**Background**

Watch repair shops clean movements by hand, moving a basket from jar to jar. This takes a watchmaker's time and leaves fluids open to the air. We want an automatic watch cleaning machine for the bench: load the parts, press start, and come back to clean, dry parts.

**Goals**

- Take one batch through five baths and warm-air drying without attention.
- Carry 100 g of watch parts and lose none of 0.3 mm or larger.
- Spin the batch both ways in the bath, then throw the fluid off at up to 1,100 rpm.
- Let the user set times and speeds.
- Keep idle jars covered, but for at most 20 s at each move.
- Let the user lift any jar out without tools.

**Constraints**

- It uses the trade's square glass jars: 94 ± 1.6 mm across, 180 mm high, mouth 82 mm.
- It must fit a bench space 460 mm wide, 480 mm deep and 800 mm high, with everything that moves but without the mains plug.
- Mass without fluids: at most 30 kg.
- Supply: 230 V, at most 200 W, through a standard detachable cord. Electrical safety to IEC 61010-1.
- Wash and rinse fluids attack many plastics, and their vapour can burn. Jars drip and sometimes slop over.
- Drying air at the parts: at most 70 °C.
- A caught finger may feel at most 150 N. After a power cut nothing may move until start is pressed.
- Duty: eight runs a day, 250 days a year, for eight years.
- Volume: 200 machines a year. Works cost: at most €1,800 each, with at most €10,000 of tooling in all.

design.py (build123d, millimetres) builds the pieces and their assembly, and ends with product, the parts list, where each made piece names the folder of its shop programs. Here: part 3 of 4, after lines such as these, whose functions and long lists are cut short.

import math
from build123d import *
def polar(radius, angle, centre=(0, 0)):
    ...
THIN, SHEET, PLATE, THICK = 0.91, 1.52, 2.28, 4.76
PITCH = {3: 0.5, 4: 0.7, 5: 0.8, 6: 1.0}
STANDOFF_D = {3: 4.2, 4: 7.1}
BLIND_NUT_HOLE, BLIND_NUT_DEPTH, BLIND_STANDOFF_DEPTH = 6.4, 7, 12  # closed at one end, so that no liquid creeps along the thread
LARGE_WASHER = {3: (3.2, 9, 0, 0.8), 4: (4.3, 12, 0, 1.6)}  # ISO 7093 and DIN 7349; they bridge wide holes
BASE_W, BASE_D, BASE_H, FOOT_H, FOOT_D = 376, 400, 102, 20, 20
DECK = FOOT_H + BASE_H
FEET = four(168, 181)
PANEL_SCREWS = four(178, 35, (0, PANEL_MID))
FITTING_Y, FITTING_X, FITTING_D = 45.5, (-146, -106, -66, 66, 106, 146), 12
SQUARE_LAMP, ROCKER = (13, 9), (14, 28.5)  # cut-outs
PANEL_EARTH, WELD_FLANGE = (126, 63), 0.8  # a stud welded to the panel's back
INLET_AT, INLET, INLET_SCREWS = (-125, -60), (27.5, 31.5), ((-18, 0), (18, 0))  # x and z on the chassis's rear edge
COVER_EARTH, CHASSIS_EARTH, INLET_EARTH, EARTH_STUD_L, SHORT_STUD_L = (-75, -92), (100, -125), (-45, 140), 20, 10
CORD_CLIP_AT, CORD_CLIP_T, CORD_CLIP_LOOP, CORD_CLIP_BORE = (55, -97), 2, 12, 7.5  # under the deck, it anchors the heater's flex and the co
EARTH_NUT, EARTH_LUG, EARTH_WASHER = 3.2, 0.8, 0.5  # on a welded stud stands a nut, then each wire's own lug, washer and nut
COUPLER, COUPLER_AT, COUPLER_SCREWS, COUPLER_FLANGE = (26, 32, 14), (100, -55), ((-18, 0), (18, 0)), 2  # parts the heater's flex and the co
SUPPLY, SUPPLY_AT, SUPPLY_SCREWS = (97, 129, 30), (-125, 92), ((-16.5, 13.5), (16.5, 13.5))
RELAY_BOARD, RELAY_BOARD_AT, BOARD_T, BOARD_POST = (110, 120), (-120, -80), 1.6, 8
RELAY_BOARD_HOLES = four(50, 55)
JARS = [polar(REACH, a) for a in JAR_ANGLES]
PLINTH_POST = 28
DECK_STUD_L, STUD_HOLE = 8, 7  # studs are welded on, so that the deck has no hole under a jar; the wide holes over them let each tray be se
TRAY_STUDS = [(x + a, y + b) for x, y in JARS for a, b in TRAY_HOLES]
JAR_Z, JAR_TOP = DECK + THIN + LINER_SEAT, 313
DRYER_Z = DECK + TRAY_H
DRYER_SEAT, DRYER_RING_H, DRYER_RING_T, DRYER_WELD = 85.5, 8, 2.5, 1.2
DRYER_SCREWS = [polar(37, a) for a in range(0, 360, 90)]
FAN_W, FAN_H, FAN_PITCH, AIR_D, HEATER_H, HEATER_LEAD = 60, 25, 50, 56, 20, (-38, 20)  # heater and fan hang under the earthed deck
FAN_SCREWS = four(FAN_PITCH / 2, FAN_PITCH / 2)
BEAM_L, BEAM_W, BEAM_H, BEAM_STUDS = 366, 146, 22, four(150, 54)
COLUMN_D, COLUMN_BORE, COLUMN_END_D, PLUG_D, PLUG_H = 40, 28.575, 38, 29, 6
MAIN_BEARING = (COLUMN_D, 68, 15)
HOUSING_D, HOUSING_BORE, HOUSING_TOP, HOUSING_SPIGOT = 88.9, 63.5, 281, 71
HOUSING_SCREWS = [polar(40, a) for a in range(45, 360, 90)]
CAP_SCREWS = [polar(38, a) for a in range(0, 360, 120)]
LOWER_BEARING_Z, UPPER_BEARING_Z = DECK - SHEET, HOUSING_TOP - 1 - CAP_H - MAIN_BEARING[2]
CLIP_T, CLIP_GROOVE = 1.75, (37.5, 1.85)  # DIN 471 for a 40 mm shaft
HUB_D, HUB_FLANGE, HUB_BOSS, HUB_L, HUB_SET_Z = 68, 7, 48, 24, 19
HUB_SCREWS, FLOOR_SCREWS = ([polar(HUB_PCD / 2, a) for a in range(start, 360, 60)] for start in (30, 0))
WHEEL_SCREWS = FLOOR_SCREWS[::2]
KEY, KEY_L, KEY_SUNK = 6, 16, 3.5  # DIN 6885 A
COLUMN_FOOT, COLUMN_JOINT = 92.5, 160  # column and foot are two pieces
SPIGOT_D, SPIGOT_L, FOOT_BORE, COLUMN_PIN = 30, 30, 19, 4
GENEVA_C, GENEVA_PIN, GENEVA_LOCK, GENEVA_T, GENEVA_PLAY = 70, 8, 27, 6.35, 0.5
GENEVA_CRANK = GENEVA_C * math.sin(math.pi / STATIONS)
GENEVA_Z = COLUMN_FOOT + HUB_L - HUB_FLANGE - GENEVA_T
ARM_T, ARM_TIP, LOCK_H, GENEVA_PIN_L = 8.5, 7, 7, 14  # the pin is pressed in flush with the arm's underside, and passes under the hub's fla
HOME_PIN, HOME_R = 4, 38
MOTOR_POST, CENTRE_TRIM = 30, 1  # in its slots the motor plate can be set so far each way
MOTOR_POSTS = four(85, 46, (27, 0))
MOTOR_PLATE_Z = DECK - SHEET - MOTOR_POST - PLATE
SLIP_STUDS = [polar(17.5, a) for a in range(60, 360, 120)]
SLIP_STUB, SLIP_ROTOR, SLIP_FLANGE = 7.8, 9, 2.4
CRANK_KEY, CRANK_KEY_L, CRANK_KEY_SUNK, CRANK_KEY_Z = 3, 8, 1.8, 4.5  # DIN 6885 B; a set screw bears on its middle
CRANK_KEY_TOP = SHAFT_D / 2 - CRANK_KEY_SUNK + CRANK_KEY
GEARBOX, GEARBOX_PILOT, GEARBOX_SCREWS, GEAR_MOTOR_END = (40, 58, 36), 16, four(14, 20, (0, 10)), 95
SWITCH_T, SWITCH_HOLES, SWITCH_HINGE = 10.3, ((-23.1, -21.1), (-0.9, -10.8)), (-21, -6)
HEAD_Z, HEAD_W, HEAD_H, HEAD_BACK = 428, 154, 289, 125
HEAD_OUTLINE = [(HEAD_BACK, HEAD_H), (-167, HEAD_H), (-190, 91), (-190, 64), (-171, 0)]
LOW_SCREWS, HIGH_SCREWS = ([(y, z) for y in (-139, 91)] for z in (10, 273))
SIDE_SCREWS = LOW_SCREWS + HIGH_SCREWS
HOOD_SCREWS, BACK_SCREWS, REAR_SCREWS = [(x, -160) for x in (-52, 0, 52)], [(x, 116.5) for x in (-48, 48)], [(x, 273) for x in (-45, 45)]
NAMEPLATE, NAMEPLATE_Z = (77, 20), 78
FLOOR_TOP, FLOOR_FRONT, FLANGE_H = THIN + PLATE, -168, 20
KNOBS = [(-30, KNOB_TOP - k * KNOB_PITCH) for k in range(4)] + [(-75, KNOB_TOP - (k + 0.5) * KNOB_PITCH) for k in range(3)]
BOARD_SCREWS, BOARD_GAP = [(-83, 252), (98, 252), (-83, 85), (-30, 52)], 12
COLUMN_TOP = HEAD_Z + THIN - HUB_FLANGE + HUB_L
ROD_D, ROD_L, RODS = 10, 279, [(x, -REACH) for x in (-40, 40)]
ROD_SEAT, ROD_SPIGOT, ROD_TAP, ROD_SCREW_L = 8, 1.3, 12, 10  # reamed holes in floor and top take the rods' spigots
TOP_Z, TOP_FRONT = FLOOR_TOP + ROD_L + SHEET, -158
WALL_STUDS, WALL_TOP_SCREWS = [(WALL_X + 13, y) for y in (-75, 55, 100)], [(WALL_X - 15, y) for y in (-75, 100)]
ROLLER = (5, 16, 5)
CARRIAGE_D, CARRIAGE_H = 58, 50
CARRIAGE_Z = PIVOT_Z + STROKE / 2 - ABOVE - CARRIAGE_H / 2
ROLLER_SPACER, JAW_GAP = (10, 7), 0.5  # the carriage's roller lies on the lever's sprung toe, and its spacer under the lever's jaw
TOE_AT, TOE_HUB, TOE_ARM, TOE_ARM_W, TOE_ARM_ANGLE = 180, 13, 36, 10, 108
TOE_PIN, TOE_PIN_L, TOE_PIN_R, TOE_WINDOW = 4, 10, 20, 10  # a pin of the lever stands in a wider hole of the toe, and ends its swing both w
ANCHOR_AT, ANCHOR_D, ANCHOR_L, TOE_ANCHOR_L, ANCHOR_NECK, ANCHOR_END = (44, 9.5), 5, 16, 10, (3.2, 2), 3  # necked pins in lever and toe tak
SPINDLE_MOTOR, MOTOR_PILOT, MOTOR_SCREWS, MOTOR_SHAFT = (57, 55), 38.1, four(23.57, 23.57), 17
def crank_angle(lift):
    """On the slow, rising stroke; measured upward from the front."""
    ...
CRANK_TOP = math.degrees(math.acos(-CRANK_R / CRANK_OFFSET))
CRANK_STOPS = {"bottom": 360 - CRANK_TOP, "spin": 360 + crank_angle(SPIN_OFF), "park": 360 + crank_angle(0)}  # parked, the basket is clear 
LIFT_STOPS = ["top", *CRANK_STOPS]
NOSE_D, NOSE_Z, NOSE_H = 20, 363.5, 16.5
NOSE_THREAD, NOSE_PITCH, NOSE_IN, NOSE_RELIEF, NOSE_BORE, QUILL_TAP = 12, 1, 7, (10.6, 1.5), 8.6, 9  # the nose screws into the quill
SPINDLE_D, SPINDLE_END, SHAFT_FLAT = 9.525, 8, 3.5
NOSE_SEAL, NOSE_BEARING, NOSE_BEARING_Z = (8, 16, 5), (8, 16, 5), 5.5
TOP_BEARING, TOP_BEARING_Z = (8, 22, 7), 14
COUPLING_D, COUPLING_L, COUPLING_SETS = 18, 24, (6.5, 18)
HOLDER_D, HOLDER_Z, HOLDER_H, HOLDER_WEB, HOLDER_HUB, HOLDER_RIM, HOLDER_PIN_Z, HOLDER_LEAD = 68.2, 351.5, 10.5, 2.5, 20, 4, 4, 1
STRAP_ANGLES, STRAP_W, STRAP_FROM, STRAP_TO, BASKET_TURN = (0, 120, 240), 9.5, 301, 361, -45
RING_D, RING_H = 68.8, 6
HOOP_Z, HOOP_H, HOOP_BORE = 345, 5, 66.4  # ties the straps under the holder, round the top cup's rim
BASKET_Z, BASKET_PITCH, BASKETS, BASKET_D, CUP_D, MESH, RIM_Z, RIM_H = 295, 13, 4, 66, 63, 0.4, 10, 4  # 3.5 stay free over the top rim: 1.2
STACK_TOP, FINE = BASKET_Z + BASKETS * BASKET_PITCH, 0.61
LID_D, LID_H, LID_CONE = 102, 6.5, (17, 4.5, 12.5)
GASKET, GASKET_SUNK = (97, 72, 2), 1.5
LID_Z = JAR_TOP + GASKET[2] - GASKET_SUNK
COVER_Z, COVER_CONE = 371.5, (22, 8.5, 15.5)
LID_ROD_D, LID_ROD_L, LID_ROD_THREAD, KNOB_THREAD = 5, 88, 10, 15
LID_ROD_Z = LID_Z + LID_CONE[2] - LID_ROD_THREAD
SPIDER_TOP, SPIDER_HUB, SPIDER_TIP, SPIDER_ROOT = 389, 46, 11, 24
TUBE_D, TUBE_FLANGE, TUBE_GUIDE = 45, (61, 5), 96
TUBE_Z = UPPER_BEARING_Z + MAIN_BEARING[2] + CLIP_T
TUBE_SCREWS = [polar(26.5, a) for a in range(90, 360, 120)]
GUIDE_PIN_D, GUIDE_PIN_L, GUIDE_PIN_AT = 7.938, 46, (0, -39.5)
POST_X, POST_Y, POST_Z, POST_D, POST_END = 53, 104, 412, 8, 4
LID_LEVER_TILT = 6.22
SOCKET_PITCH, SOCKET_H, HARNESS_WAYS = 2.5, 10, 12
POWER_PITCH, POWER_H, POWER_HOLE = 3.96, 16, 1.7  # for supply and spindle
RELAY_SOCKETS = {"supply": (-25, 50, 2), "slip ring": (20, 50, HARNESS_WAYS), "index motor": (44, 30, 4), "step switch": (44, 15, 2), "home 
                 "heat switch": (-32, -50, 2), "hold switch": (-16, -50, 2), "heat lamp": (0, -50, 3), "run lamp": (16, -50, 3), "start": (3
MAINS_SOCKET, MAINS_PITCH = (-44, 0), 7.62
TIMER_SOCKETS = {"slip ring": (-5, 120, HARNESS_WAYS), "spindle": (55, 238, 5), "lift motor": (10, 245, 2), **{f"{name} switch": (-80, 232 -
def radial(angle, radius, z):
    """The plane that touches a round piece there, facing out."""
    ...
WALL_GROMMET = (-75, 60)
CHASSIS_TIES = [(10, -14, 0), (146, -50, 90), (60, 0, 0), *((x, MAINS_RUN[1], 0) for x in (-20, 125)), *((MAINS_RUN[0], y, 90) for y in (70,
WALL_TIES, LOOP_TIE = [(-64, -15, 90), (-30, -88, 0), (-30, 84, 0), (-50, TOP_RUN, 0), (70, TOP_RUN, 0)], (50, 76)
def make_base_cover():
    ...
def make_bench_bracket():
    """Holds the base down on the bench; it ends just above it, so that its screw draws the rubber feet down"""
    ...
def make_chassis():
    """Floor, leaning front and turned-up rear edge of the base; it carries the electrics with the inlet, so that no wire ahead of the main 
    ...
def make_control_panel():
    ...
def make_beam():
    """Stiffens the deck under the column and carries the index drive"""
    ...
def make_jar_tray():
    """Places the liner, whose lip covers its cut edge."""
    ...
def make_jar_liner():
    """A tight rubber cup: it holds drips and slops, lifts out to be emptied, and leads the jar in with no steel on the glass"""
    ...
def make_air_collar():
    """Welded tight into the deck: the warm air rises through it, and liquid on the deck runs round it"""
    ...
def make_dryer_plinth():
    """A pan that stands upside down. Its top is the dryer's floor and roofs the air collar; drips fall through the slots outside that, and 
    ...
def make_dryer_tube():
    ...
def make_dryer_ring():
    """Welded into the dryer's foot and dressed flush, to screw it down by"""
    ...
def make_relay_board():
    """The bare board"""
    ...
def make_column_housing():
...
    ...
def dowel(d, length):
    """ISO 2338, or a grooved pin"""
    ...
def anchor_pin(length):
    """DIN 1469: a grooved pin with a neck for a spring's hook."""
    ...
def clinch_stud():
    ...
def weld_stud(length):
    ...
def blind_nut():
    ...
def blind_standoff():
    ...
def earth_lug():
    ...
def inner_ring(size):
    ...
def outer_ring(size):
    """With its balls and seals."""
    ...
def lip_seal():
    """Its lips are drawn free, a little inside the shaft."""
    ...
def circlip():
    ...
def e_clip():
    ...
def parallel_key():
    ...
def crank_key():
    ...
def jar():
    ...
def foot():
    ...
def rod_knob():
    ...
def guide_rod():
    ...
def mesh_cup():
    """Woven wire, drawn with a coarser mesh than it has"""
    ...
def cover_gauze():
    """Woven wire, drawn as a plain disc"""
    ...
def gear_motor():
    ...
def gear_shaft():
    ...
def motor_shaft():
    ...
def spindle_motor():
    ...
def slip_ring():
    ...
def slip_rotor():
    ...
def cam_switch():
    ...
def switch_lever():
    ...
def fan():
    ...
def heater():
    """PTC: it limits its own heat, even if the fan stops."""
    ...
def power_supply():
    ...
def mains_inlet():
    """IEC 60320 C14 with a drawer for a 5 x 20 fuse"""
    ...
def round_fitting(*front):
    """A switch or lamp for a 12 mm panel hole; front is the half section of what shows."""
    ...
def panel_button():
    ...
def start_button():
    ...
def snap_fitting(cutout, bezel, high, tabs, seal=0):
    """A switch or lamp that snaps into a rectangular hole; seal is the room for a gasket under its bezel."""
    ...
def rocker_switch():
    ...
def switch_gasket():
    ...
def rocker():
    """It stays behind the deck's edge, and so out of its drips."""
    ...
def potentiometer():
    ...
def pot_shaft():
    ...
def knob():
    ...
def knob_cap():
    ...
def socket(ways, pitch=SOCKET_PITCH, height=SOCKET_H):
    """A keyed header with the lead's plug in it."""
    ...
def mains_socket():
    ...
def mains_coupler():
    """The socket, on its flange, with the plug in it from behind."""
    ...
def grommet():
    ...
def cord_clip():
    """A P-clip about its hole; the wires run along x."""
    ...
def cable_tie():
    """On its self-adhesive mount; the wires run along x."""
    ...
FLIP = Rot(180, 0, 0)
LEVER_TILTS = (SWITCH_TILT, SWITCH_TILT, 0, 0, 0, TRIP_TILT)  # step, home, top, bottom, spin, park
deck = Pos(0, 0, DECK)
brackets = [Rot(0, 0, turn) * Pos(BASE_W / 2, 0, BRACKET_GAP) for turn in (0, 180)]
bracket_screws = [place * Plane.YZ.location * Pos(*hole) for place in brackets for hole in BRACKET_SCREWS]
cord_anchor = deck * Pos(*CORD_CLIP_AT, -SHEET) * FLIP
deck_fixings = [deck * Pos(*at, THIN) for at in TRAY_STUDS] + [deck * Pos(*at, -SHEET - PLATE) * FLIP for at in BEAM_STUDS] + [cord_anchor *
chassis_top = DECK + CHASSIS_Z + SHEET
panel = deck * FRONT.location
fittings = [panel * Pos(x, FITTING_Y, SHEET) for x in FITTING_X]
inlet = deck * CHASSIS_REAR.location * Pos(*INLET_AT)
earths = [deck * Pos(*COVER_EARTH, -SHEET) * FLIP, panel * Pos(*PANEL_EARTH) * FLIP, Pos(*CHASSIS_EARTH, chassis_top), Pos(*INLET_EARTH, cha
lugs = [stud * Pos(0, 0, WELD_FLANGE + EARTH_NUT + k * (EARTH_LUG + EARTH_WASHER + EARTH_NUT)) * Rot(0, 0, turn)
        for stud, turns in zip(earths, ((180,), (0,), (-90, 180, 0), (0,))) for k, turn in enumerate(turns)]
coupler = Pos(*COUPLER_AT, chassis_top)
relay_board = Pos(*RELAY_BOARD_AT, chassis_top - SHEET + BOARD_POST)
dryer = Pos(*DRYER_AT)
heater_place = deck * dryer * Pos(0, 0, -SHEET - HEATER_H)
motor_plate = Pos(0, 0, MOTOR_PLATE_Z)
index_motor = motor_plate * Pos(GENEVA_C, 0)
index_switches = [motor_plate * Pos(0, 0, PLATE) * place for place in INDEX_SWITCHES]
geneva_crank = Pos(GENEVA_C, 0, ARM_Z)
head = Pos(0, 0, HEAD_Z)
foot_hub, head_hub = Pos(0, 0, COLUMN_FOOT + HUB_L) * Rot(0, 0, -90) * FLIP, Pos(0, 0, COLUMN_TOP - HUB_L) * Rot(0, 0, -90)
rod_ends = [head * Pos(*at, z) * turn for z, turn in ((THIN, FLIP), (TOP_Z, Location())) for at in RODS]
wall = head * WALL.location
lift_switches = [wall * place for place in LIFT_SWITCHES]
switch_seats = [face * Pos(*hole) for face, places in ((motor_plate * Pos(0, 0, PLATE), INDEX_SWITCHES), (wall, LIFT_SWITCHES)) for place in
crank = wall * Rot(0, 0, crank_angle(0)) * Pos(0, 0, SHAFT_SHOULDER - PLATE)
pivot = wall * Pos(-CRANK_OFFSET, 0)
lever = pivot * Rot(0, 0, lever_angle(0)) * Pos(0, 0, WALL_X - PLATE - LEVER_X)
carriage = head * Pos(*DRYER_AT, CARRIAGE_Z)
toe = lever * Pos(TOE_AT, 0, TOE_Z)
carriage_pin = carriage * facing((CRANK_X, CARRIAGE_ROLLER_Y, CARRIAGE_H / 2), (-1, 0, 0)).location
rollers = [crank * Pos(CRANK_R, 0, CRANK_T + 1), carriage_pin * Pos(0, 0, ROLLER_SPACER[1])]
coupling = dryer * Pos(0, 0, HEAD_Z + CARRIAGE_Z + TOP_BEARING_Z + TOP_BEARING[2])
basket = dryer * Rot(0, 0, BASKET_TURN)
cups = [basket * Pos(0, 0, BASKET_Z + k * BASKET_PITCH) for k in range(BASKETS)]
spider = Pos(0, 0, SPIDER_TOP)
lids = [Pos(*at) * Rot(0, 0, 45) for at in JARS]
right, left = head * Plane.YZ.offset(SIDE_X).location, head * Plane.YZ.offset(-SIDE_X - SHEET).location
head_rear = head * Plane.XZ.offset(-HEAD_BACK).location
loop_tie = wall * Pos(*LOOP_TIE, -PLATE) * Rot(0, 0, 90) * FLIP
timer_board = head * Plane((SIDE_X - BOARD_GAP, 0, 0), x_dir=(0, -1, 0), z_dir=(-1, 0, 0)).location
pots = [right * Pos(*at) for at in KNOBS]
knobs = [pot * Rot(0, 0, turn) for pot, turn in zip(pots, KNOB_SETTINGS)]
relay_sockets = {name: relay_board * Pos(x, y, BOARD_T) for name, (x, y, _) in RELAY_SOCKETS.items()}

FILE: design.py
timer_sockets = {name: timer_board * Pos(x, y, BOARD_T) for name, (x, y, _) in TIMER_SOCKETS.items()}


def at(places, part, z=0, on=Location(), turn=Location()):
    """Copies of a part at the places (x, y) of a face."""
    return [on * Pos(*place, z) * turn * part for place in places]


def each(places, part):
    return [place * part for place in places]


if __name__ == "__main__":
    m3, m4, m5 = pan_screw(6), button_screw(4, 8), socket_screw(5, 12)
    m3_nut, m4_nut, m4_lock, m4_plain, m4_washer, m5_washer = clinch_nut(3), clinch_nut(4), lock_nut(4), hexagon(4, 7, EARTH_NUT), sleeve(4.3, 9, 0, 0.8), sleeve(5.3, 10, 0, 1)
    stud, deck_stud, tie, switches = clinch_stud(), weld_stud(DECK_STUD_L), cable_tie(), index_switches + lift_switches
    switch_screw, bush, gasket, hub, two_way = button_screw(3, 18), make_guide_bush(), make_lid_gasket(), make_column_hub(), socket(2)
    assembly = Compound(children=[
        deck * make_base_cover(),  # Base cover-1
        deck * Pos(0, 0, -SHEET) * make_beam(),  # Beam-1
        deck * dryer * Pos(0, 0, -SHEET) * make_air_collar(),  # Air collar-1
        *at(FAN_SCREWS, blind_nut(), 0, deck * dryer),  # Fan nut
        *at(DRYER_SCREWS, blind_standoff(), -SHEET, deck * dryer),  # Plinth standoff

        *at(MOTOR_POSTS, sleeve(4, STANDOFF_D[4], 0, MOTOR_POST), -SHEET, deck, FLIP),  # Motor standoff
        *(at(TRAY_STUDS, deck_stud, DECK) + at(BEAM_STUDS + [CORD_CLIP_AT], deck_stud, DECK - SHEET, turn=FLIP)),  # Deck stud
        cord_anchor * cord_clip(),  # Cord clip-1
        *at(JARS, make_jar_tray(), DECK),  # Jar tray
        *each(deck_fixings, sleeve(*LARGE_WASHER[4])),  # Deck washer
        *each([place * Pos(0, 0, LARGE_WASHER[4][3]) for place in deck_fixings], m4_plain),  # Deck nut
        *at(JARS, make_jar_liner(), DECK + THIN),  # Jar liner
        *at(JARS, jar(), JAR_Z),  # Jar
        heater_place * heater(),  # Heater-1
        heater_place * fan(),  # Fan-1
        *at(FAN_SCREWS, socket_screw(4, 50), -FAN_H, heater_place, FLIP),  # Fan screw
        dryer * Pos(0, 0, DRYER_Z) * FLIP * make_dryer_plinth(),  # Dryer plinth-1
        dryer * Pos(0, 0, DRYER_Z) * make_dryer_tube(),  # Dryer tube-1
        dryer * Pos(0, 0, DRYER_Z) * make_dryer_ring(),  # Dryer ring-1
        *at(DRYER_SCREWS, button_screw(4, 10), DRYER_Z + DRYER_RING_T, dryer),  # Dryer screw
        inlet * mains_inlet(),  # Mains inlet-1
        *at(INLET_SCREWS, pan_screw(10), -3, inlet, FLIP),  # Inlet screw
        *at(INLET_SCREWS, lock_nut(3), SHEET, inlet),  # Inlet nut
        *each(earths[2:], weld_stud(EARTH_STUD_L)),  # Earth stud
        earths[0] * weld_stud(SHORT_STUD_L),  # Cover earth stud-1
        earths[1] * weld_stud(SHORT_STUD_L),  # Panel earth stud-1
        *each([place * Pos(0, 0, WELD_FLANGE) for place in earths], m4_plain),  # Stud nut
        *each(lugs, earth_lug()),  # Earth lug
        *each([place * Pos(0, 0, EARTH_LUG) for place in lugs], sleeve(4.3, 8, 0, EARTH_WASHER)),  # Earth washer
        *each([place * Pos(0, 0, EARTH_LUG + EARTH_WASHER) for place in lugs], m4_plain),  # Earth nut
        deck * make_chassis(),  # Chassis-1
        *at(FEET, clinch_nut(5), chassis_top),  # Foot nut
        *at(FEET, foot(), FOOT_H),  # Foot
        *at(FEET, socket_screw(5, 16), FOOT_H - 8, turn=FLIP),  # Foot screw
        *each(brackets, make_bench_bracket()),  # Bench bracket
        *each([place * Pos(0, 0, -SHEET) * FLIP for place in bracket_screws], m3_nut),  # Bracket nut
        *each([place * Pos(0, 0, PLATE) for place in bracket_screws], m3),  # Bracket screw
        Pos(*SUPPLY_AT, chassis_top) * power_supply(),  # Power supply-1
        *at(SUPPLY_SCREWS, sleeve(3.2, 7, 0, 0.5), chassis_top - SHEET, Pos(*SUPPLY_AT), FLIP),  # Supply washer
        *at(SUPPLY_SCREWS, pan_screw(5), chassis_top - SHEET - 0.5, Pos(*SUPPLY_AT), FLIP),  # Supply screw
        *at(COUPLER_SCREWS, m3_nut, -SHEET, coupler, FLIP),  # Coupler nut
        coupler * mains_coupler(),  # Mains coupler-1
        *at(COUPLER_SCREWS, m3, COUPLER_FLANGE, coupler),  # Coupler screw
        *each([Pos(x, y, chassis_top) * Rot(0, 0, a) for x, y, a in CHASSIS_TIES], tie),  # Chassis tie
        *at(RELAY_BOARD_HOLES, sleeve(3, STANDOFF_D[3], 0, BOARD_POST), -BOARD_POST, relay_board),  # Board standoff
        relay_board * make_relay_board(),  # Relay board-1
        *at(RELAY_BOARD_HOLES, m3, BOARD_T, relay_board),  # Relay board screw
        relay_sockets["supply"] * socket(2, POWER_PITCH, POWER_H),  # Supply socket-1
        *each([relay_sockets[name] for name in RELAY_SOCKETS if name.endswith("switch")], two_way),  # Base socket
        *each([relay_sockets[name] for name in ("fan", "heat lamp", "run lamp")], socket(3)),  # Output socket
        relay_sockets["index motor"] * socket(4),  # Index socket-1
        relay_sockets["start"] * socket(5),  # Start socket-1
        relay_sockets["slip ring"] * socket(HARNESS_WAYS),  # Harness socket-1
        relay_board * Pos(*MAINS_SOCKET, BOARD_T) * mains_socket(),  # Heater socket-1
        panel * make_control_panel(),  # Control panel-1
        *at(PANEL_SCREWS, m3_nut, -SHEET, panel, FLIP),  # Panel nut
        *at(PANEL_SCREWS, m3, SHEET, panel),  # Panel screw
        *each(fittings[:2], round_fitting((9, 0), (9, 1.5), (7.5, 3.5), (5, 4.5), (5, 8), (2.1, 8), (2.1, 2), (0, 2))),  # Panel switch
        *each(fittings[:2], panel_button()),  # Panel button
        fittings[2] * round_fitting((7.5, 0), (7.5, 3), (6.5, 7), (4, 10), (0, 11)),  # Heat lamp-1
        fittings[3] * snap_fitting(SQUARE_LAMP, (16, 12), 4, ((-2.5, 0), (2.5, 0))),  # Run lamp-1
        fittings[4] * round_fitting((9.5, 0), (9.5, 1.5), (8, 4), (6.5, 5), (4, 5), (4, 0), (0, 0)),  # Start switch-1
        fittings[4] * start_button(),  # Start button-1
        fittings[5] * rocker_switch(),  # Main switch-1
        fittings[5] * rocker(),  # Rocker-1
        fittings[5] * switch_gasket(),  # Switch gasket-1
        *each([fittings[k] * Pos(0, 0, -SHEET) * FLIP for k in (0, 1, 2, 4)], hexagon(FITTING_D, 15, 3)),  # Fitting nut
        deck * make_column_housing(),  # Column housing-1
        *at(HOUSING_SCREWS, socket_screw(5, 14), -SHEET - PLATE, deck, FLIP),  # Housing screw
        *each([Pos(0, 0, LOWER_BEARING_Z), Pos(0, 0, UPPER_BEARING_Z)], outer_ring(MAIN_BEARING)),  # Column bearing outer
        *each([Pos(0, 0, LOWER_BEARING_Z), Pos(0, 0, UPPER_BEARING_Z)], inner_ring(MAIN_BEARING)),  # Column bearing inner
        Pos(0, 0, COLUMN_JOINT) * make_column(),  # Column-1
        Pos(0, 0, COLUMN_FOOT) * make_column_foot(),  # Column foot-1
        radial(-90, COLUMN_D / 2 - 10.3, COLUMN_JOINT + SPIGOT_L / 2).location * dowel(COLUMN_PIN, 10),  # Column pin-1
        *each([Pos(0, 0, UPPER_BEARING_Z - CLIP_T), Pos(0, 0, TUBE_Z - CLIP_T)], circlip()),  # Circlip
        *each([Pos(0, 0, COLUMN_FOOT), Pos(0, 0, COLUMN_TOP - PLUG_H)], make_column_plug()),  # Column plug
        *each([radial(-90, COLUMN_END_D / 2 - KEY_SUNK, z).location for z in (COLUMN_FOOT + HUB_L / 2, COLUMN_TOP - HUB_L / 2)], parallel_key()),  # Key
        Pos(0, 0, UPPER_BEARING_Z + MAIN_BEARING[2]) * make_bearing_cap(),  # Bearing cap-1
        *at(CAP_SCREWS, button_screw(4, 20), HOUSING_TOP - 1),  # Cap screw
        *each([foot_hub, head_hub], hub),  # Column hub
        *each([place * radial(180, seat / 2 + 6, HUB_SET_Z).location for place, seat in ((foot_hub, FOOT_SEAT), (head_hub, HUB_SEAT))], set_screw(5, 6)),  # Hub set screw
        Pos(0, 0, GENEVA_Z) * make_geneva_wheel(),  # Geneva wheel-1
        *at(WHEEL_SCREWS, m5, GENEVA_Z, turn=FLIP),  # Wheel screw
        Pos(-HOME_R, 0, GENEVA_Z + GENEVA_T - 16) * dowel(HOME_PIN, 16),  # Home pin-1
        motor_plate * make_motor_plate(),  # Motor plate-1
        *at(MOTOR_POSTS, m4_washer, 0, motor_plate, FLIP),  # Motor plate washer
        *at(MOTOR_POSTS, button_screw(4, 10), -0.8, motor_plate, FLIP),  # Motor plate screw
        index_motor * gear_motor(),  # Index motor-1
        index_motor * gear_shaft(),  # Index motor shaft-1
        *at(GEARBOX_SCREWS, m4, PLATE, index_motor),  # Index motor screw
        geneva_crank * make_geneva_crank(),  # Geneva crank-1
        geneva_crank * Pos(GENEVA_CRANK, 0, 0) * dowel(GENEVA_PIN, GENEVA_PIN_L),  # Geneva pin-1
        *each([geneva_crank, crank], crank_key()),  # Crank key
        *each([place * radial(180, CRANK_KEY_TOP + 5, CRANK_KEY_Z).location for place in (geneva_crank, crank)], set_screw(4, 5)),  # Crank set screw
        motor_plate * slip_ring(),  # Slip ring-1
        motor_plate * slip_rotor(),  # Slip ring rotor-1
        *at(SLIP_STUDS, stud, PLATE, motor_plate, FLIP),  # Slip ring stud
        *at(SLIP_STUDS, m4_washer, -SLIP_FLANGE, motor_plate, FLIP),  # Slip ring washer
        *at(SLIP_STUDS, m4_lock, -SLIP_FLANGE - 0.8, motor_plate, FLIP),  # Slip ring nut
        *each(switches, cam_switch()),  # Cam switch
        *each([place * Pos(*SWITCH_HINGE) * Rot(0, 0, -tilt) * Pos(*SWITCH_HINGE).inverse() for place, tilt in zip(switches, LEVER_TILTS)], switch_lever()),  # Switch lever
        *each([seat * Pos(0, 0, SWITCH_T) for seat in switch_seats], switch_screw),  # Switch screw
        *each([seat * Pos(0, 0, -PLATE) * FLIP for seat in switch_seats], sleeve(*LARGE_WASHER[3])),  # Switch washer
        *each([seat * Pos(0, 0, -PLATE - LARGE_WASHER[3][3]) * FLIP for seat in switch_seats], hexagon(3, 5.5, 2.4)),  # Switch nut
        spider * make_spider(),  # Spider-1
        spider * make_guide_tube(),  # Guide tube-1
        *at(TUBE_SCREWS, button_screw(3, 10), TUBE_FLANGE[1], spider),  # Tube screw
        spider * Pos(*GUIDE_PIN_AT) * make_guide_pin(),  # Guide pin-1
        *at(STUDS, make_lift_stud(), 0, spider),  # Lift stud
        *at(STUDS + [GUIDE_PIN_AT], m4, -THICK, spider, FLIP),  # Spider screw
        *each([lid * Pos(0, 0, LID_Z) for lid in lids], make_lid()),  # Lid
        *each([lid * Pos(0, 0, JAR_TOP) for lid in lids] + [dryer * Pos(0, 0, COVER_Z + GASKET_SUNK - GASKET[2])], gasket),  # Lid gasket
        *each([lid * Pos(0, 0, LID_ROD_Z) for lid in lids], make_lid_rod()),  # Lid rod
        *each([lid * Pos(0, 0, SPIDER_TOP + 3) for lid in lids], rod_knob()),  # Rod knob
        Pos(0, POST_Y, POST_Z) * Rot(LID_LEVER_TILT, 0, 0) * make_lid_lever(),  # Lid lever-1
        *at([(-POST_X, POST_Y), (POST_X, POST_Y)], make_lever_post(), THIN, head),  # Lever post
        *at([(-POST_X, POST_Y), (POST_X, POST_Y)], m4, FLOOR_TOP, head),  # Post screw
        head * make_head_floor(),  # Head floor-1
        *(at(HOOD_SCREWS + BACK_SCREWS, m3_nut, FLOOR_TOP, head) + at(LOW_SCREWS, m3_nut, SHEET + PLATE, left) + at(LOW_SCREWS, m3_nut, -PLATE, right, FLIP)),  # Floor nut
        *at(HUB_SCREWS, m5_washer, HUB_FLANGE + PLATE, head_hub),  # Floor washer
        *at(HUB_SCREWS, socket_screw(5, 10), HUB_FLANGE + PLATE + 1, head_hub),  # Floor screw
        head * dryer * Pos(0, 0, FLOOR_TOP) * FLIP * make_quill_wiper(),  # Quill wiper-1
        *at(RODS, guide_rod(), FLOOR_TOP, head),  # Guide rod
        *each(rod_ends, button_screw(5, ROD_SCREW_L, collar=(11.8, 1))),  # Rod screw
        head * make_frame_wall(),  # Frame wall-1
        *at(WALL_STUDS, stud, THIN, head),  # Wall stud
        *at(WALL_STUDS, m4_lock, FLOOR_TOP + PLATE, head),  # Wall foot nut
        *at(WALL_TOP_SCREWS, m4_nut, TOP_Z - SHEET - PLATE, head, FLIP),  # Wall top nut
        *at(WALL_TOP_SCREWS, button_screw(4, 6), TOP_Z, head),  # Wall screw
        *each([wall * Pos(u, v) * Rot(0, 0, a) for u, v, a in WALL_TIES] + [loop_tie], tie),  # Wall tie
        wall * Pos(*WALL_GROMMET) * grommet(),  # Grommet-1
        wall * Pos(0, 0, -PLATE) * gear_motor(),  # Lift motor-1
        wall * Pos(0, 0, -PLATE) * Rot(0, 0, crank_angle(0)) * gear_shaft(),  # Lift motor shaft-1
        *at(GEARBOX_SCREWS, m4, 0, wall),  # Lift motor screw
        crank * make_lift_crank(),  # Lift crank-1
        *each([rollers[0] * FLIP, toe * FLIP], m5_washer),  # Roller washer
        carriage_pin * sleeve(5.3, ROLLER_SPACER[0], 0, ROLLER_SPACER[1]),  # Roller spacer-1
        *each(rollers, inner_ring(ROLLER)),  # Roller inner
        *each(rollers, outer_ring(ROLLER)),  # Roller outer
        rollers[0] * Pos(0, 0, ROLLER[2]) * socket_screw(5, 14),  # Roller screw-1
        rollers[1] * Pos(0, 0, ROLLER[2]) * socket_screw(5, 20),  # Carriage screw-1
        pivot * make_lever_pivot(),  # Lever pivot-1
        pivot * Pos(0, 0, -PLATE) * FLIP * socket_screw(6, 10),  # Pivot screw-1
        pivot * Pos(0, 0, PIVOT_GROOVE) * e_clip(),  # Pivot clip-1
        lever * make_lift_lever(),  # Lift lever-1
        lever * Pos(TOE_AT + TOE_PIN_R, 0) * dowel(TOE_PIN, TOE_PIN_L),  # Toe pin-1
        lever * Pos(*ANCHOR_AT) * anchor_pin(ANCHOR_L),  # Anchor pin-1
        toe * Pos(*TOE_ANCHOR_AT, ANCHOR_L - TOE_ANCHOR_L - TOE_Z) * anchor_pin(TOE_ANCHOR_L),  # Toe anchor pin-1
        toe * make_lift_toe(),  # Lift toe-1
        toe * inner_ring(ROLLER),  # Toe bearing inner-1
        toe * outer_ring(ROLLER),  # Toe bearing outer-1
        toe * Pos(0, 0, ROLLER[2]) * socket_screw(5, 10),  # Toe screw-1
        lever * Plane(TOE_SPRING_ENDS[0], x_dir=HOOK.rotate(Axis.Z, 90), z_dir=HOOK).location * make_toe_spring(),  # Toe spring-1
        *each([carriage * Pos(x, 0, z) * turn for z, turn in ((0, Location()), (CARRIAGE_H, FLIP)) for x, _ in RODS] + [lever], bush),  # Guide bush
        carriage * make_carriage(),  # Carriage-1
        dryer * Pos(0, 0, QUILL_Z) * make_quill(),  # Quill-1
        dryer * Pos(0, 0, NOSE_Z) * make_quill_nose(),  # Quill nose-1
        dryer * Pos(0, 0, NOSE_Z) * lip_seal(),  # Nose seal-1
        dryer * Pos(0, 0, NOSE_Z + NOSE_BEARING_Z) * outer_ring(NOSE_BEARING),  # Nose bearing outer-1
        dryer * Pos(0, 0, NOSE_Z + NOSE_BEARING_Z) * inner_ring(NOSE_BEARING),  # Nose bearing inner-1
        carriage * Pos(0, 0, TOP_BEARING_Z) * outer_ring(TOP_BEARING),  # Top bearing outer-1
        carriage * Pos(0, 0, TOP_BEARING_Z) * inner_ring(TOP_BEARING),  # Top bearing inner-1
        dryer * Pos(0, 0, SPINDLE_Z) * make_spindle(),  # Spindle-1
        coupling * make_coupling(),  # Coupling-1
        *each([coupling * radial(-90, SHAFT_FLAT + 5, z).location for z in COUPLING_SETS], set_screw(4, 5)),  # Coupling set screw
        basket * radial(HOLDER_SET, SHAFT_FLAT + 6, HOLDER_Z + HOLDER_PIN_Z).location * set_screw(4, 6),  # Holder set screw-1
        carriage * Pos(0, 0, CARRIAGE_H) * spindle_motor(),  # Spindle motor-1
        dryer * Pos(0, 0, HEAD_Z + CARRIAGE_Z + CARRIAGE_H) * Rot(0, 0, 90) * FLIP * motor_shaft(),  # Spindle motor shaft-1
        *at(MOTOR_SCREWS, socket_screw(4, 12), CARRIAGE_H + 5, carriage),  # Spindle motor screw
        dryer * Pos(0, 0, COVER_Z) * make_cover_disc(),  # Cover disc-1
        basket * Pos(0, 0, HOLDER_Z) * make_basket_holder(),  # Basket holder-1
        *each([basket * radial(a, HOLDER_D / 2, HOLDER_Z + HOLDER_PIN_Z).location for a in STRAP_ANGLES], make_bayonet_pin()),  # Bayonet pin
        *each([basket * radial(a, RING_D / 2, STRAP_FROM).location for a in STRAP_ANGLES], make_basket_strap()),  # Basket strap
        basket * Pos(0, 0, STRAP_FROM) * make_basket_ring(),  # Basket ring-1
        basket * Pos(0, 0, HOOP_Z) * make_basket_hoop(),  # Basket hoop-1
        *each(cups, mesh_cup()),  # Mesh cup
        *each([cup * Pos(0, 0, RIM_Z) for cup in cups], make_basket_rim()),  # Basket rim
        cups[1] * radial(0, -FINE / 2, MESH).location * make_basket_divider(),  # Basket divider-1
        cups[1] * radial(90, -FINE / 2, MESH).location * make_cross_divider(),  # Cross divider-1
        basket * Pos(0, 0, STACK_TOP) * make_basket_cover(),  # Basket cover-1
        basket * Pos(0, 0, STACK_TOP) * cover_gauze(),  # Cover gauze-1
        basket * Pos(0, 0, STACK_TOP + FINE) * make_basket_spring(),  # Basket spring-1
        head * make_head_top(),  # Head top-1
        *(at(HIGH_SCREWS, m3_nut, 2 * SHEET, left) + at(HIGH_SCREWS, m3_nut, -SHEET, right, FLIP) + at(REAR_SCREWS, m3_nut, 2 * THIN + SHEET, head_rear)),  # Top nut
        head * make_head_back(),  # Head back-1
        head * make_hood(),  # Hood-1
        *(at(HOOD_SCREWS + BACK_SCREWS, m3, 0, head, FLIP) + at(REAR_SCREWS, m3, 0, head_rear, FLIP)),  # Hood screw
        head * Plane.XZ.offset(-HEAD_OUTLINE[2][0]).location * Pos(0, NAMEPLATE_Z) * make_nameplate(),  # Nameplate-1
        left * make_side_plate(),  # Side plate-1
        right * make_knob_plate(),  # Knob plate-1
        *(at(SIDE_SCREWS, m3, 0, left, FLIP) + at(SIDE_SCREWS, m3, SHEET, right)),  # Side screw
        *at(BOARD_SCREWS, hexagon(3, 5.5, BOARD_GAP), -BOARD_GAP, right),  # Board spacer
        *(at(BOARD_SCREWS, m3, SHEET, right) + at(BOARD_SCREWS, m3, -BOARD_GAP - BOARD_T, right, FLIP)),  # Timer board screw
        timer_board * make_timer_board(),  # Timer board-1
        timer_sockets["slip ring"] * socket(HARNESS_WAYS),  # Harness socket-2
        timer_sockets["spindle"] * socket(5, POWER_PITCH, POWER_H),  # Spindle socket-1
        *each([timer_sockets[name] for name, (_, _, ways) in TIMER_SOCKETS.items() if ways == 2], two_way),  # Head socket
        *each(pots, potentiometer()),  # Potentiometer
        *each(knobs, pot_shaft()),  # Potentiometer shaft
        *at(KNOBS, hexagon(10, 14, 2), SHEET, right),  # Potentiometer nut
        *each(knobs, knob()),  # Knob
        *each(knobs, knob_cap()),  # Knob cap
    ])

    def n(piece, *numbers):
        return [f"{piece}-{k}" for k in numbers]

    def all_(piece, count):
        return n(piece, *range(1, count + 1))

    def one(*pieces):
        return [f"{piece}-1" for piece in pieces]

    def made(name, material, finish, **more):
        return {name: {"folder": name.lower().replace(" ", "_"), "material": material, "finish": finish, **more}}

    def bought(what, *names, **more):
        return {name: {"bought": what, **more} for name in names}

    def thread(d, start, end, male=False, pitch=None):
        return {"male": male, "d": d, "pitch": pitch or PITCH[d], "from": start, "to": end}

    def put(copies, way, travel, **more):
        return {"put": [copies] if isinstance(copies, str) else copies, "from": list(way), "travel": travel, **more}

    def first(*copies):
        return {"put": list(copies)}

    def group(name, *steps):
        return {"group": name, "steps": list(steps)}

    def earthing(stud_nut, numbers, way):
        return [put(c, way, 25) for c in n("Stud nut", stud_nut) + [f"Earth {piece}-{k}" for k in numbers for piece in ("lug", "washer", "nut")]]

    def point(place, *local):
        return list((place * Pos(*local)).position)

    def way(place, *local):
        return list((place * Pos(*local)).position - place.position)

    def lead(body, d, colour, *corners):
        """A cable that rounds each corner at four diameters."""
        points = [Vector(*corner) for corner in corners]
        ways = [(b - a).normalized() for a, b in zip(points, points[1:])]
        through = [(points[0], ways[0])]
        for corner, before, after in zip(points[1:], ways, ways[1:]):
            back = 4 * d * math.tan(math.radians(before.get_angle(after) / 2))
            through += [(corner - before * back, before), (corner + after * back, after)]
        return {"d": d, "finish": f"{colour} plastic", "through": [[body, list(p), list(w)] for p, w in through + [(points[-1], ways[-1])]]}

    def out_of(place, z, rise, x=0, y=0):
        """A terminal, and the corner straight out from it."""
        return [point(place, x, y, z), point(place, x, y, z + rise)]

    def into(place, z, rise, x=0, y=0):
        return out_of(place, z, rise, x, y)[::-1]

    def pair(body, route, d=1.6):
        """Both wires of a lead; route gives the corners for the side -1 or 1."""
        return [lead(body, d, colour, *route(side)) for side, colour in ((-1, "red"), (1, "black"))]

    def base_plug(name, side, rise):
        """A lead's two wires sit in its plug's outer ways."""
        return out_of(relay_sockets[name], SOCKET_H, rise, side * (RELAY_SOCKETS[name][2] - 1) * SOCKET_PITCH / 2)

    def head_plug(name, side, rise):
        return out_of(timer_sockets[name], SOCKET_H, rise, side * SOCKET_PITCH / 2)

    def switch_tab(place, side, run):
        return [point(place, x, 3 * side - 16, SWITCH_T / 2) for x in (8 + run, 8)]

    def lug(k, x):
        """An earth lug's crimp, and the corner in line with it."""
        return [point(lugs[k], -16, 0, 2), point(lugs[k], x, 0, 2)]

    def coupled(pole, side, run):
        """A way of the mains coupler on the chassis's side (-1) or the cover's (1), and the corner in line with it."""
        return [point(coupler, COUPLER_WAYS[pole], side * (COUPLER[1] / 2 + y), COUPLER[2] / 2) for y in (0, run)]

    def service_loop(z, out, over):
        """Through the cord clip, z off its middle, and down over the front half of the chassis; out and over keep a wire beside the flex."""
        x, y, height = point(cord_anchor, 0, -CORD_CLIP_LOOP, (CORD_CLIP_BORE + CORD_CLIP_T) / 2)
        return [(x - 33, y, height + z), (138 + out, y, height + z), (138 + out, y, 50), (138 + out, 5, 36 + over)]

    def through_wall(name, side, *corners, z=6, run=12, fan=-3):
        """From the timer board in a loop through the grommet, and along the wall to a cam switch."""
        k = LIFT_STOPS.index(name)
        u, v = polar(3.2, GROMMET_PLACES[name] + 22.5 * side, WALL_GROMMET)
        loop = [point(head, 28 - 5 * k, 100 + side, 130), point(wall, u, v - 45, -26)]
        return [*head_plug(f"{name} switch", side, 22 + 5 * k), *loop, *into(wall, z + 3, -29 - z, u, v), *(point(wall, a + side, b + side, z) for a, b in corners),
                *switch_tab(lift_switches[k], side, run + fan * side)]

    supply, heater_lead = Pos(*SUPPLY_AT, chassis_top) * Pos(0, 7 - SUPPLY[1] / 2, 16), heater_place * Pos(*HEATER_LEAD)
    mains_plug, loom_z = relay_board * Pos(*MAINS_SOCKET, BOARD_T), chassis_top + 3
    spindle_lead = lead("head", 4, "black", *out_of(timer_sockets["spindle"], POWER_H, 18), point(head, 26, -55, 165), point(head, -5, -42, 165), point(head, -5, -42, 240),
                        point(loop_tie, 50, 0, 4.5), point(loop_tie, -55, 0, 4.5))
    tab_z = MOTOR_PLATE_Z + PLATE + SWITCH_T / 2
    MAINS_WIRE, HEATER_FLEX, POLES, TERMINALS = 2.4, 5, ((-1, "brown"), (1, "blue")), {"L": -38, "N": -28.5, "earth": -19, "24 V": 10}
    COUPLER_WAYS = {pole: k * MAINS_PITCH for k, pole in enumerate(("heater L", "heater N", "earth"), -1)} | {"flex": -MAINS_PITCH / 2}
    GROMMET_PLACES = {"top": 180, "bottom": 270, "spin": 90, "park": 0}

    PAINT, DARK = "#5f8298 paint", "#47637d paint"
    STEEL, SHEET_AL, BAR_AL, STAINLESS, TURNING, ACETAL = "steel DC01", "aluminium 5052-H32", "aluminium 6061-T6", "stainless steel 303", "free-cutting steel 11SMnPb30", "acetal (POM)"
    LIFT_DRIVE = "worm gear motor 24 V 20 W, gearbox 600:1, 6 rpm, 7 N m, self-locking, keyed shaft 10 on a slip clutch of 3.5 N m"
    INDEX_DRIVE = "worm gear motor 24 V 3 W, gearbox 600:1, 6 rpm, 0.8 N m, self-locking, keyed shaft 10 on a slip clutch of 1.2 N m"
    SPINDLE_DRIVE = "brushless motor 57 mm 24 V 35 W 0.11 N m 3000 rpm with Hall sensors and driver"
    CAM_SWITCH = "sealed micro switch V3 24 V 3 A with short hinged lever, pretravel 1.4 and 1.6 at most"
    NOSE_BALLS = "sealed stainless ball bearing 688-2RS 8 x 16 x 5"
    GEARBOX_THREADS = [thread(4, [*p, 0], [*p, -7]) for p in GEARBOX_SCREWS]
    FITTING_THREAD = [thread(FITTING_D, [0, 0, 0], [0, 0, -14], True, 0.75)]
    UP, DOWN, LEFT, RIGHT, FORE, AFT = (0, 0, 1), (0, 0, -1), (-1, 0, 0), (1, 0, 0), (0, -1, 0), (0, 1, 0)
    OUT, IN = way(panel, 0, 0, 1), way(panel, 0, 0, -1)
    TO_TOP, TO_BOTTOM, TO_SPIN = (angle - crank_angle(0) for angle in (CRANK_TOP, CRANK_STOPS["bottom"], CRANK_STOPS["spin"]))
    CAM_SWITCHES = [("step switch", "base", "Geneva crank-1"), ("home switch", "base", "Home pin-1"), ("top switch", "head", "Carriage-1"), *((f"{name} switch", "head", "Lift crank-1") for name in CRANK_STOPS)]
    BASE_BOLTS, HEAD_BOLTS = range(1, 5), range(5, 13)  # of the cam switches
    ON_DECK, UNDER_DECK, FOR_CLIP = range(1, 11), range(11, 15), 15  # studs for the trays, the beam and the cord clip
    LIDS, SETTINGS = range(1, len(JARS) + 1), range(1, len(KNOBS) + 1)
    RELAY_HEADERS = all_("Base socket", 4) + all_("Output socket", 3) + one("Index socket", "Start socket", "Supply socket", "Harness socket", "Heater socket")

    product = {
        "name": "Automatic watch cleaning machine",
        "yearly": 200,
        "pieces": {
            **made("Base cover", STEEL, PAINT), **made("Bench bracket", STEEL, PAINT), **made("Chassis", STEEL, PAINT), **made("Control panel", SHEET_AL, "#f3efd2 paint"), **made("Beam", STEEL, "zinc steel"),
            **made("Jar tray", STEEL, DARK), **made("Jar liner", "rubber NBR", "#47637d plastic"), **made("Air collar", "mild steel S235", PAINT),
            **made("Dryer plinth", STEEL, DARK), **made("Dryer tube", BAR_AL, "aluminium"), **made("Dryer ring", BAR_AL, "aluminium"),
            **made("Relay board", "FR4", "green plastic"), **made("Timer board", "FR4", "green plastic"),
            **made("Column housing", BAR_AL, "aluminium"), **made("Bearing cap", BAR_AL, "black aluminium"), **made("Column", "steel C45", "chrome"), **made("Column hub", TURNING, "zinc steel"),
            **made("Column foot", "steel C45", "blackened steel"),
            **made("Column plug", "rubber NBR", "black rubber"), **made("Geneva wheel", "steel C45", "blackened steel"), **made("Geneva crank", "steel C45", "blackened steel"), **made("Motor plate", STEEL, "zinc steel"),
            **made("Head floor", "structural steel S355", "zinc steel"), **made("Frame wall", STEEL, "zinc steel"), **made("Head top", STEEL, "zinc steel"), **made("Hood", STEEL, DARK), **made("Head back", SHEET_AL, DARK),
            **made("Side plate", SHEET_AL, "aluminium"), **made("Knob plate", SHEET_AL, "aluminium"), **made("Nameplate", SHEET_AL, "aluminium"),
            **made("Lift crank", "steel C45", "blackened steel"), **made("Lift lever", "steel C45", "blackened steel"), **made("Lever pivot", STAINLESS, "stainless steel"),
            **made("Lift toe", "steel C45", "blackened steel"), **made("Toe spring", "spring steel", "blackened steel"),
            **made("Basket hoop", "stainless steel 304", "stainless steel"), **made("Bayonet pin", STAINLESS, "stainless steel"),
            **made("Guide bush", "phosphor bronze", "bronze"), **made("Carriage", BAR_AL, "aluminium"),
            **made("Quill", "stainless steel 304", "stainless steel", threads=[thread(NOSE_THREAD, [0, 0, 0], [0, 0, QUILL_TAP], pitch=NOSE_PITCH)]), **made("Quill wiper", ACETAL, "black plastic"),
            **made("Quill nose", STAINLESS, "stainless steel", threads=[thread(NOSE_THREAD, [0, 0, NOSE_H + NOSE_IN], [0, 0, NOSE_H + NOSE_RELIEF[1]], True, NOSE_PITCH)]),
            **made("Spindle", STAINLESS, "stainless steel"), **made("Coupling", STAINLESS, "stainless steel"), **made("Basket holder", BAR_AL, "aluminium"),
            **made("Basket strap", "stainless steel 304", "stainless steel"), **made("Basket ring", "stainless steel 304", "stainless steel"), **made("Basket rim", "stainless steel 304", "stainless steel"),
            **made("Basket divider", "stainless steel 304", "stainless steel"), **made("Basket cover", "stainless steel 304", "stainless steel"), **made("Basket spring", "stainless steel 304", "stainless steel"),
            **made("Cross divider", "stainless steel 304", "stainless steel"), **made("Cover disc", BAR_AL, "aluminium"), **made("Lid gasket", "rubber FKM", "black rubber"),
            **made("Lid", BAR_AL, "aluminium", threads=[thread(5, [0, 0, LID_CONE[2]], [0, 0, GASKET_SUNK])]),
            **made("Lid rod", STAINLESS, "stainless steel", threads=[thread(5, [0, 0, 0], [0, 0, LID_ROD_THREAD], True), thread(5, [0, 0, LID_ROD_L], [0, 0, LID_ROD_L - KNOB_THREAD], True)]),
            **made("Spider", SHEET_AL, "aluminium"), **made("Guide tube", ACETAL, "#1c2030 plastic"), **made("Guide pin", STAINLESS, "stainless steel"), **made("Lift stud", STAINLESS, "stainless steel"),
            **made("Lid lever", "stainless steel 304", "stainless steel"), **made("Lever post", TURNING, "blackened steel"),
            **bought("square glass cleaning jar 94 x 180, mouth 82", "Jar", finish="clear", material="glass", grams=600),
            **bought("woven wire mesh cup 63 x 12, 0.25 mm mesh", "Mesh cup", finish="stainless steel", material="stainless steel 316", grams=6),
            **bought("woven wire mesh disc 60, 0.25 mm mesh", "Cover gauze", finish="stainless steel", material="stainless steel 316", grams=3),
            **bought("rubber foot 20 x 19 with steel washer", "Foot", finish="black rubber", material="rubber NBR", grams=7),
            **bought("taper knob 14 x 19, M5", "Rod knob", finish="black plastic", material="bakelite", grams=4, threads=[thread(5, [0, 0, -2], [0, 0, 13])]),
            **bought("push-on pointer knob 25 mm for a 6 mm D shaft, with aluminium cap", "Knob", finish="black plastic", material="ABS", grams=8),
            **bought("push-on pointer knob 25 mm for a 6 mm D shaft, with aluminium cap", "Knob cap", finish="white paint", material=SHEET_AL, grams=0.5),
            **bought("potentiometer 24 mm 10k 0.25 W, 300 degrees", "Potentiometer", finish="zinc steel", grams=14, threads=[thread(10, [0, 0, 0], [0, 0, 7], True, 0.75)]),
            **bought("potentiometer 24 mm 10k 0.25 W, 300 degrees", "Potentiometer shaft", finish="aluminium", grams=2),
            **bought("panel nut M10 x 0.75", "Potentiometer nut", finish="zinc steel", grams=1, threads=[thread(10, [0, 0, 0], [0, 0, 2], pitch=0.75)]),
            **bought("panel nut M12 x 0.75", "Fitting nut", finish="zinc steel", grams=2, threads=[thread(FITTING_D, [0, 0, 0], [0, 0, 3], pitch=0.75)]),
            **bought(INDEX_DRIVE, "Index motor", finish="zinc steel", grams=360, threads=GEARBOX_THREADS), **bought(INDEX_DRIVE, "Index motor shaft", finish="steel", grams=19),
            **bought(LIFT_DRIVE, "Lift motor", finish="zinc steel", grams=360, threads=GEARBOX_THREADS), **bought(LIFT_DRIVE, "Lift motor shaft", finish="steel", grams=19),
            **bought(SPINDLE_DRIVE, "Spindle motor", finish="black paint", grams=480), **bought(SPINDLE_DRIVE, "Spindle motor shaft", finish="steel", grams=10),
            **bought("capsule slip ring 22 mm, 12 ways 2 A", "Slip ring", finish="black plastic", grams=30), **bought("capsule slip ring 22 mm, 12 ways 2 A", "Slip ring rotor", finish="black plastic", grams=5),
            **bought(CAM_SWITCH, "Cam switch", finish="black plastic", grams=7), **bought(CAM_SWITCH, "Switch lever", finish="stainless steel", material="stainless steel 304", grams=0.5),
            **bought("fan 60 x 25, 24 V 2 W", "Fan", finish="black plastic", grams=60),
            **bought("insulated PTC air heater 230 V 100 W with 60 C thermostat and thermal fuse", "Heater", finish="black plastic", material="PPS-GF40", grams=85),
            **bought("enclosed power supply 230 V to 24 V 4.5 A 100 W", "Power supply", finish="aluminium", grams=340, threads=[thread(3, [*p, 0], [*p, 6]) for p in SUPPLY_SCREWS]),
            **bought("mains inlet IEC C14 250 V 10 A with fuse T3.15A 5 x 20", "Mains inlet", finish="black plastic", grams=20),
            **bought("sealed rocker switch IP65, two-pole 250 V 6 A, snap-in", "Main switch", finish="black plastic", material="PA6", grams=10),
            **bought("sealed rocker switch IP65, two-pole 250 V 6 A, snap-in", "Rocker", finish="white plastic", material="PA6", grams=2),
            **bought("panel gasket for a rocker switch, 20 x 31 x 1", "Switch gasket", finish="black rubber", material="rubber FKM", grams=0.4),
            **bought("push button 12 mm 24 V 3 A", "Start switch", finish="chrome", grams=12, threads=FITTING_THREAD), **bought("push button 12 mm 24 V 3 A", "Start button", finish="black plastic", grams=1),
            **bought("latching push switch 12 mm 24 V 3 A", "Panel switch", finish="chrome", grams=13, threads=FITTING_THREAD),
            **bought("latching push switch 12 mm 24 V 3 A", "Panel button", finish="chrome", grams=1),
            **bought("pilot lamp 12 mm LED 24 V 0.3 W", "Heat lamp", finish="#2a1418 plastic", grams=6, threads=FITTING_THREAD),
            **bought("square pilot lamp LED 24 V 0.3 W, snap-in", "Run lamp", finish="#1d3326 plastic", material="PA6", grams=4),
            **bought("keyed header and plug 2.5 mm 3 A, 2 ways", "Base socket", "Head socket", finish="white plastic", grams=0.5),
            **bought("keyed header and plug 2.5 mm 3 A, 3 ways", "Output socket", finish="white plastic", grams=0.7),
            **bought("keyed header and plug 2.5 mm 3 A, 4 ways", "Index socket", finish="white plastic", grams=0.8),
            **bought("keyed header and plug 2.5 mm 3 A, 5 ways", "Start socket", finish="white plastic", grams=1),
            **bought("keyed header and plug 3.96 mm 10 A, 2 ways", "Supply socket", finish="white plastic", grams=1.5),
            **bought("keyed header and plug 3.96 mm 10 A, 5 ways", "Spindle socket", finish="white plastic", grams=3),
            **bought("keyed header and plug 2.5 mm 3 A, 12 ways", "Harness socket", finish="white plastic", grams=2),
            **bought("keyed connector, flanged socket and plug with cord grip 7.62 mm 250 V 12 A, 3 ways, earth leading", "Mains coupler", finish="green plastic", grams=14),
            **bought("keyed header and plug 7.62 mm 250 V 12 A, 2 ways", "Heater socket", finish="green plastic", grams=5),
            **bought("weld stud ISO 13918 PT M4 x 10", "Panel earth stud", finish="aluminium", material=SHEET_AL, threads=[thread(4, [0, 0, SHORT_STUD_L], [0, 0, WELD_FLANGE], True)]),
            **bought("weld stud ISO 13918 PT M4 x 10, steel", "Cover earth stud", finish="copper", material="mild steel S235", threads=[thread(4, [0, 0, SHORT_STUD_L], [0, 0, WELD_FLANGE], True)]),
            **bought("weld stud ISO 13918 PT M4 x 20", "Earth stud", finish="copper", material="mild steel S235", threads=[thread(4, [0, 0, EARTH_STUD_L], [0, 0, WELD_FLANGE], True)]),
            **bought("weld stud ISO 13918 PT M4 x 8", "Deck stud", finish="stainless steel", material="stainless steel 304", threads=[thread(4, [0, 0, DECK_STUD_L], [0, 0, WELD_FLANGE], True)]),
            **bought("blind self-clinching nut M4", "Fan nut", finish="zinc steel", material=TURNING, threads=[thread(4, [0, 0, -1.4], [0, 0, BLIND_NUT_DEPTH])]),
            **bought("blind self-clinching standoff M4 x 28", "Plinth standoff", finish="zinc steel", material=TURNING, threads=[thread(4, [0, 0, PLINTH_POST], [0, 0, PLINTH_POST - BLIND_STANDOFF_DEPTH])]),
            **bought("large washer ISO 7093 M3", "Switch washer", finish="zinc steel", material=STEEL),
            **bought("button head screw with collar ISO 7380-2 M5 x 10", "Rod screw", finish="zinc steel", material="bolt steel 23MnB4", threads=[thread(5, [0, 0, -ROD_SCREW_L], [0, 0, 0], True)]),
            **bought("thick washer DIN 7349 M4", "Deck washer", finish="stainless steel", material="stainless steel 304"),
            **bought("toothed lock washer DIN 6798 A M4", "Earth washer", finish="zinc steel", material="spring steel"),
            **bought("ring terminal M4", "Earth lug", finish="tin", material="copper", grams=1), **bought("grommet 10 x 14", "Grommet", finish="black rubber", material="rubber NBR", grams=1),
            **bought("hardened and ground shaft 10 h6 x 279, ends stepped to 8 and tapped M5", "Guide rod", finish="steel", material="hardened shaft steel",
                     threads=[thread(5, [0, 0, -ROD_SPIGOT], [0, 0, ROD_TAP - ROD_SPIGOT]), thread(5, [0, 0, ROD_L + ROD_SPIGOT], [0, 0, ROD_L + ROD_SPIGOT - ROD_TAP])]),
            **bought("sealed ball bearing 6008-2RS 40 x 68 x 15", "Column bearing outer", finish="steel", grams=125), **bought("sealed ball bearing 6008-2RS 40 x 68 x 15", "Column bearing inner", finish="steel", grams=65),
            **bought("BEARING 608", "Top bearing outer", "Top bearing inner"), **bought("BEARING 625", "Roller outer", "Roller inner", "Toe bearing outer", "Toe bearing inner"),
            **bought(NOSE_BALLS, "Nose bearing outer", finish="stainless steel", grams=2.6), **bought(NOSE_BALLS, "Nose bearing inner", finish="stainless steel", grams=1.2),
            **bought("radial shaft seal 8 x 16 x 5, FKM, two lips, stainless spring", "Nose seal", finish="black rubber", material="rubber FKM", grams=1.5),
            **bought("circlip DIN 471 40 x 1.75", "Circlip", finish="blackened steel", material="spring steel", flexible=True), **bought("DIN6799 8", "Pivot clip"),
            **bought("parallel key DIN 6885 A 6 x 6 x 16", "Key", finish="steel", material="steel C45"), **bought("parallel key DIN 6885 B 3 x 3 x 8", "Crank key", finish="steel", material="steel C45"),
            **bought("hexagon spacer M3 x 12", "Board spacer", finish="brass", material="brass C360", threads=[thread(3, [0, 0, 0], [0, 0, BOARD_GAP])]),
            **bought("ISO2338 8x14", "Geneva pin"), **bought("ISO2338 4x16", "Home pin"), **bought("ISO2338 4x10", "Column pin", "Toe pin"),
            **bought("grooved pin with neck DIN 1469 5 x 16", "Anchor pin", finish="steel", material=TURNING), **bought("spacer sleeve 5.3 x 10 x 7", "Roller spacer", finish="zinc steel", material=TURNING),
            **bought("grooved pin with neck DIN 1469 5 x 10", "Toe anchor pin", finish="steel", material=TURNING),
            **bought("cable clip, P form, 8 mm", "Cord clip", finish="white plastic", material="PA6", grams=1),
            **bought("cable tie 2.5 on a self-adhesive mount 14 x 14", "Chassis tie", "Wall tie", finish="white plastic", material="PA6", grams=0.6),
            **bought("ISO7089 M3", "Supply washer"), **bought("ISO7089 M4", "Slip ring washer", "Motor plate washer"), **bought("ISO7089 M5", "Roller washer", "Floor washer"),
            **bought("CLINCH M3", "Bracket nut", "Panel nut", "Coupler nut", "Floor nut", "Top nut"), **bought("CLINCH M4", "Wall top nut"), **bought("CLINCH M5", "Foot nut"), **bought("STUD M4x12", "Slip ring stud", "Wall stud"),
            **bought("ISO4032 M3", "Switch nut"), **bought("ISO4032 M4", "Stud nut", "Earth nut"), **bought("ISO4032 M4", "Deck nut", finish="stainless steel"),
            **bought("ISO10511 M3", "Inlet nut"), **bought("ISO10511 M4", "Slip ring nut", "Wall foot nut"),
            **bought(f"STANDOFF M4x{MOTOR_POST}", "Motor standoff"), **bought(f"STANDOFF M3x{BOARD_POST}", "Board standoff"), **bought("ISO7045 M3x5", "Supply screw"),
            **bought("ISO7045 M3x6", "Bracket screw", "Relay board screw", "Coupler screw", "Panel screw", "Hood screw", "Side screw", "Timer board screw"), **bought("ISO7045 M3x10", "Inlet screw"),
            **bought("ISO7380 M3x10", "Tube screw"), **bought("ISO7380 M3x18", "Switch screw"), **bought("ISO7380 M4x6", "Wall screw"),
            **bought("ISO7380 M4x8", "Index motor screw", "Spider screw", "Post screw", "Lift motor screw"),
            **bought("ISO7380 M4x10", "Dryer screw", "Motor plate screw"), **bought("ISO7380 M4x20", "Cap screw"),
            **bought("ISO4762 M4x12", "Spindle motor screw"), **bought("ISO4762 M4x50", "Fan screw"), **bought("ISO4762 M5x10", "Floor screw", "Toe screw"), **bought("ISO4762 M5x12", "Wheel screw"),
            **bought("ISO4762 M5x14", "Housing screw", "Roller screw"), **bought("ISO4762 M5x16", "Foot screw"), **bought("ISO4762 M5x20", "Carriage screw"), **bought("ISO4762 M6x10", "Pivot screw"),
            **bought("ISO4026 M4x5", "Coupling set screw", finish="stainless steel"), **bought("ISO4026 M4x6", "Holder set screw", finish="stainless steel"),
            **bought("ISO4026 M4x5", "Crank set screw"), **bought("ISO4026 M5x6", "Hub set screw"),
        },
        "bodies": {
            "base": one("Base cover"),
            "index crank": one("Index motor shaft", "Geneva crank", "Geneva pin", "Crank key", "Crank set screw"),
            "head": one("Column", "Column foot", "Column pin", "Geneva wheel", "Home pin", "Slip ring rotor", "Head floor", "Quill wiper", "Frame wall", "Grommet", "Lift motor", "Lever pivot", "Pivot screw", "Pivot clip", "Head top",
                        "Head back", "Hood", "Nameplate", "Side plate", "Knob plate", "Timer board", "Spindle socket")
            + [c for piece in ("Column bearing inner", "Circlip", "Column plug", "Key", "Column hub", "Hub set screw", "Lever post", "Post screw", "Guide rod") for c in all_(piece, 2)]
            + all_("Wheel screw", 3) + all_("Floor washer", 6) + all_("Floor screw", 6) + all_("Rod screw", 4) + all_("Wall screw", 2) + all_("Lift motor screw", 4)
            + n("Cam switch", 3, 4, 5, 6) + [c for piece in ("Switch screw", "Switch washer", "Switch nut") for c in n(piece, *HEAD_BOLTS)]
            + all_("Floor nut", 9) + all_("Top nut", 6) + all_("Wall stud", 3) + all_("Wall foot nut", 3) + all_("Wall top nut", 2) + all_("Wall tie", 6)
            + all_("Hood screw", 7) + all_("Side screw", 8) + all_("Board spacer", 4) + all_("Timer board screw", 8) + n("Harness socket", 2) + all_("Head socket", 5)
            + n("Potentiometer", *SETTINGS) + n("Potentiometer nut", *SETTINGS),
            "lift crank": one("Lift motor shaft", "Lift crank", "Roller washer", "Roller inner", "Roller screw") + ["Crank key-2", "Crank set screw-2"],
            "crank roller": n("Roller outer", 1),
            "lift lever": one("Lift lever", "Toe pin", "Anchor pin", "Toe bearing inner", "Toe screw", "Toe spring") + ["Guide bush-5", "Roller washer-2"],
            "toe": one("Lift toe", "Toe bearing outer", "Toe anchor pin"),
            "carriage": one("Carriage", "Quill", "Quill nose", "Nose seal", "Nose bearing outer", "Top bearing outer", "Spindle motor") + all_("Guide bush", 4) + all_("Spindle motor screw", 4)
            + ["Roller spacer-1", "Roller inner-2", "Carriage screw-1"],
            "carriage roller": n("Roller outer", 2),
            "basket": one("Spindle", "Coupling", "Spindle motor shaft", "Nose bearing inner", "Top bearing inner", "Basket holder", "Basket ring", "Basket hoop", "Basket cover", "Basket spring", "Holder set screw")
            + all_("Coupling set screw", 2) + all_("Bayonet pin", 3) + all_("Basket strap", 3) + all_("Mesh cup", BASKETS) + all_("Basket rim", BASKETS) + one("Basket divider", "Cross divider", "Cover gauze"),
            "cover": ["Cover disc-1", "Lid gasket-6"],
            "lid lever": one("Lid lever"),
            "spider": one("Spider", "Guide tube", "Guide pin") + all_("Tube screw", 3) + all_("Lift stud", 2) + all_("Spider screw", 3),
            **{f"lid {k}": [f"{piece}-{k}" for piece in ("Lid", "Lid gasket", "Lid rod", "Rod knob")] for k in LIDS},
            **{f"knob {k}": [f"{piece}-{k}" for piece in ("Knob", "Knob cap", "Potentiometer shaft")] for k in SETTINGS},
            **{name: n("Switch lever", k) for k, (name, *_) in enumerate(CAM_SWITCHES, 1)},
            "rocker": one("Rocker"),
            "start button": one("Start button"),
            "heat button": n("Panel button", 1),
            "hold button": n("Panel button", 2),
        },
        "joins": [
            *([c, "Base cover-1", "press"] for c in all_("Fan nut", 4) + all_("Plinth standoff", 4) + all_("Bracket nut", 4)),
            *(["Base cover-1", c, "weld"] for c in one("Air collar", "Cover earth stud") + all_("Deck stud", 15)),  # a tight TIG seam, and stud welds; the studs are masked for coating
            *([c, "Beam-1", "press"] for c in all_("Motor standoff", 4)),
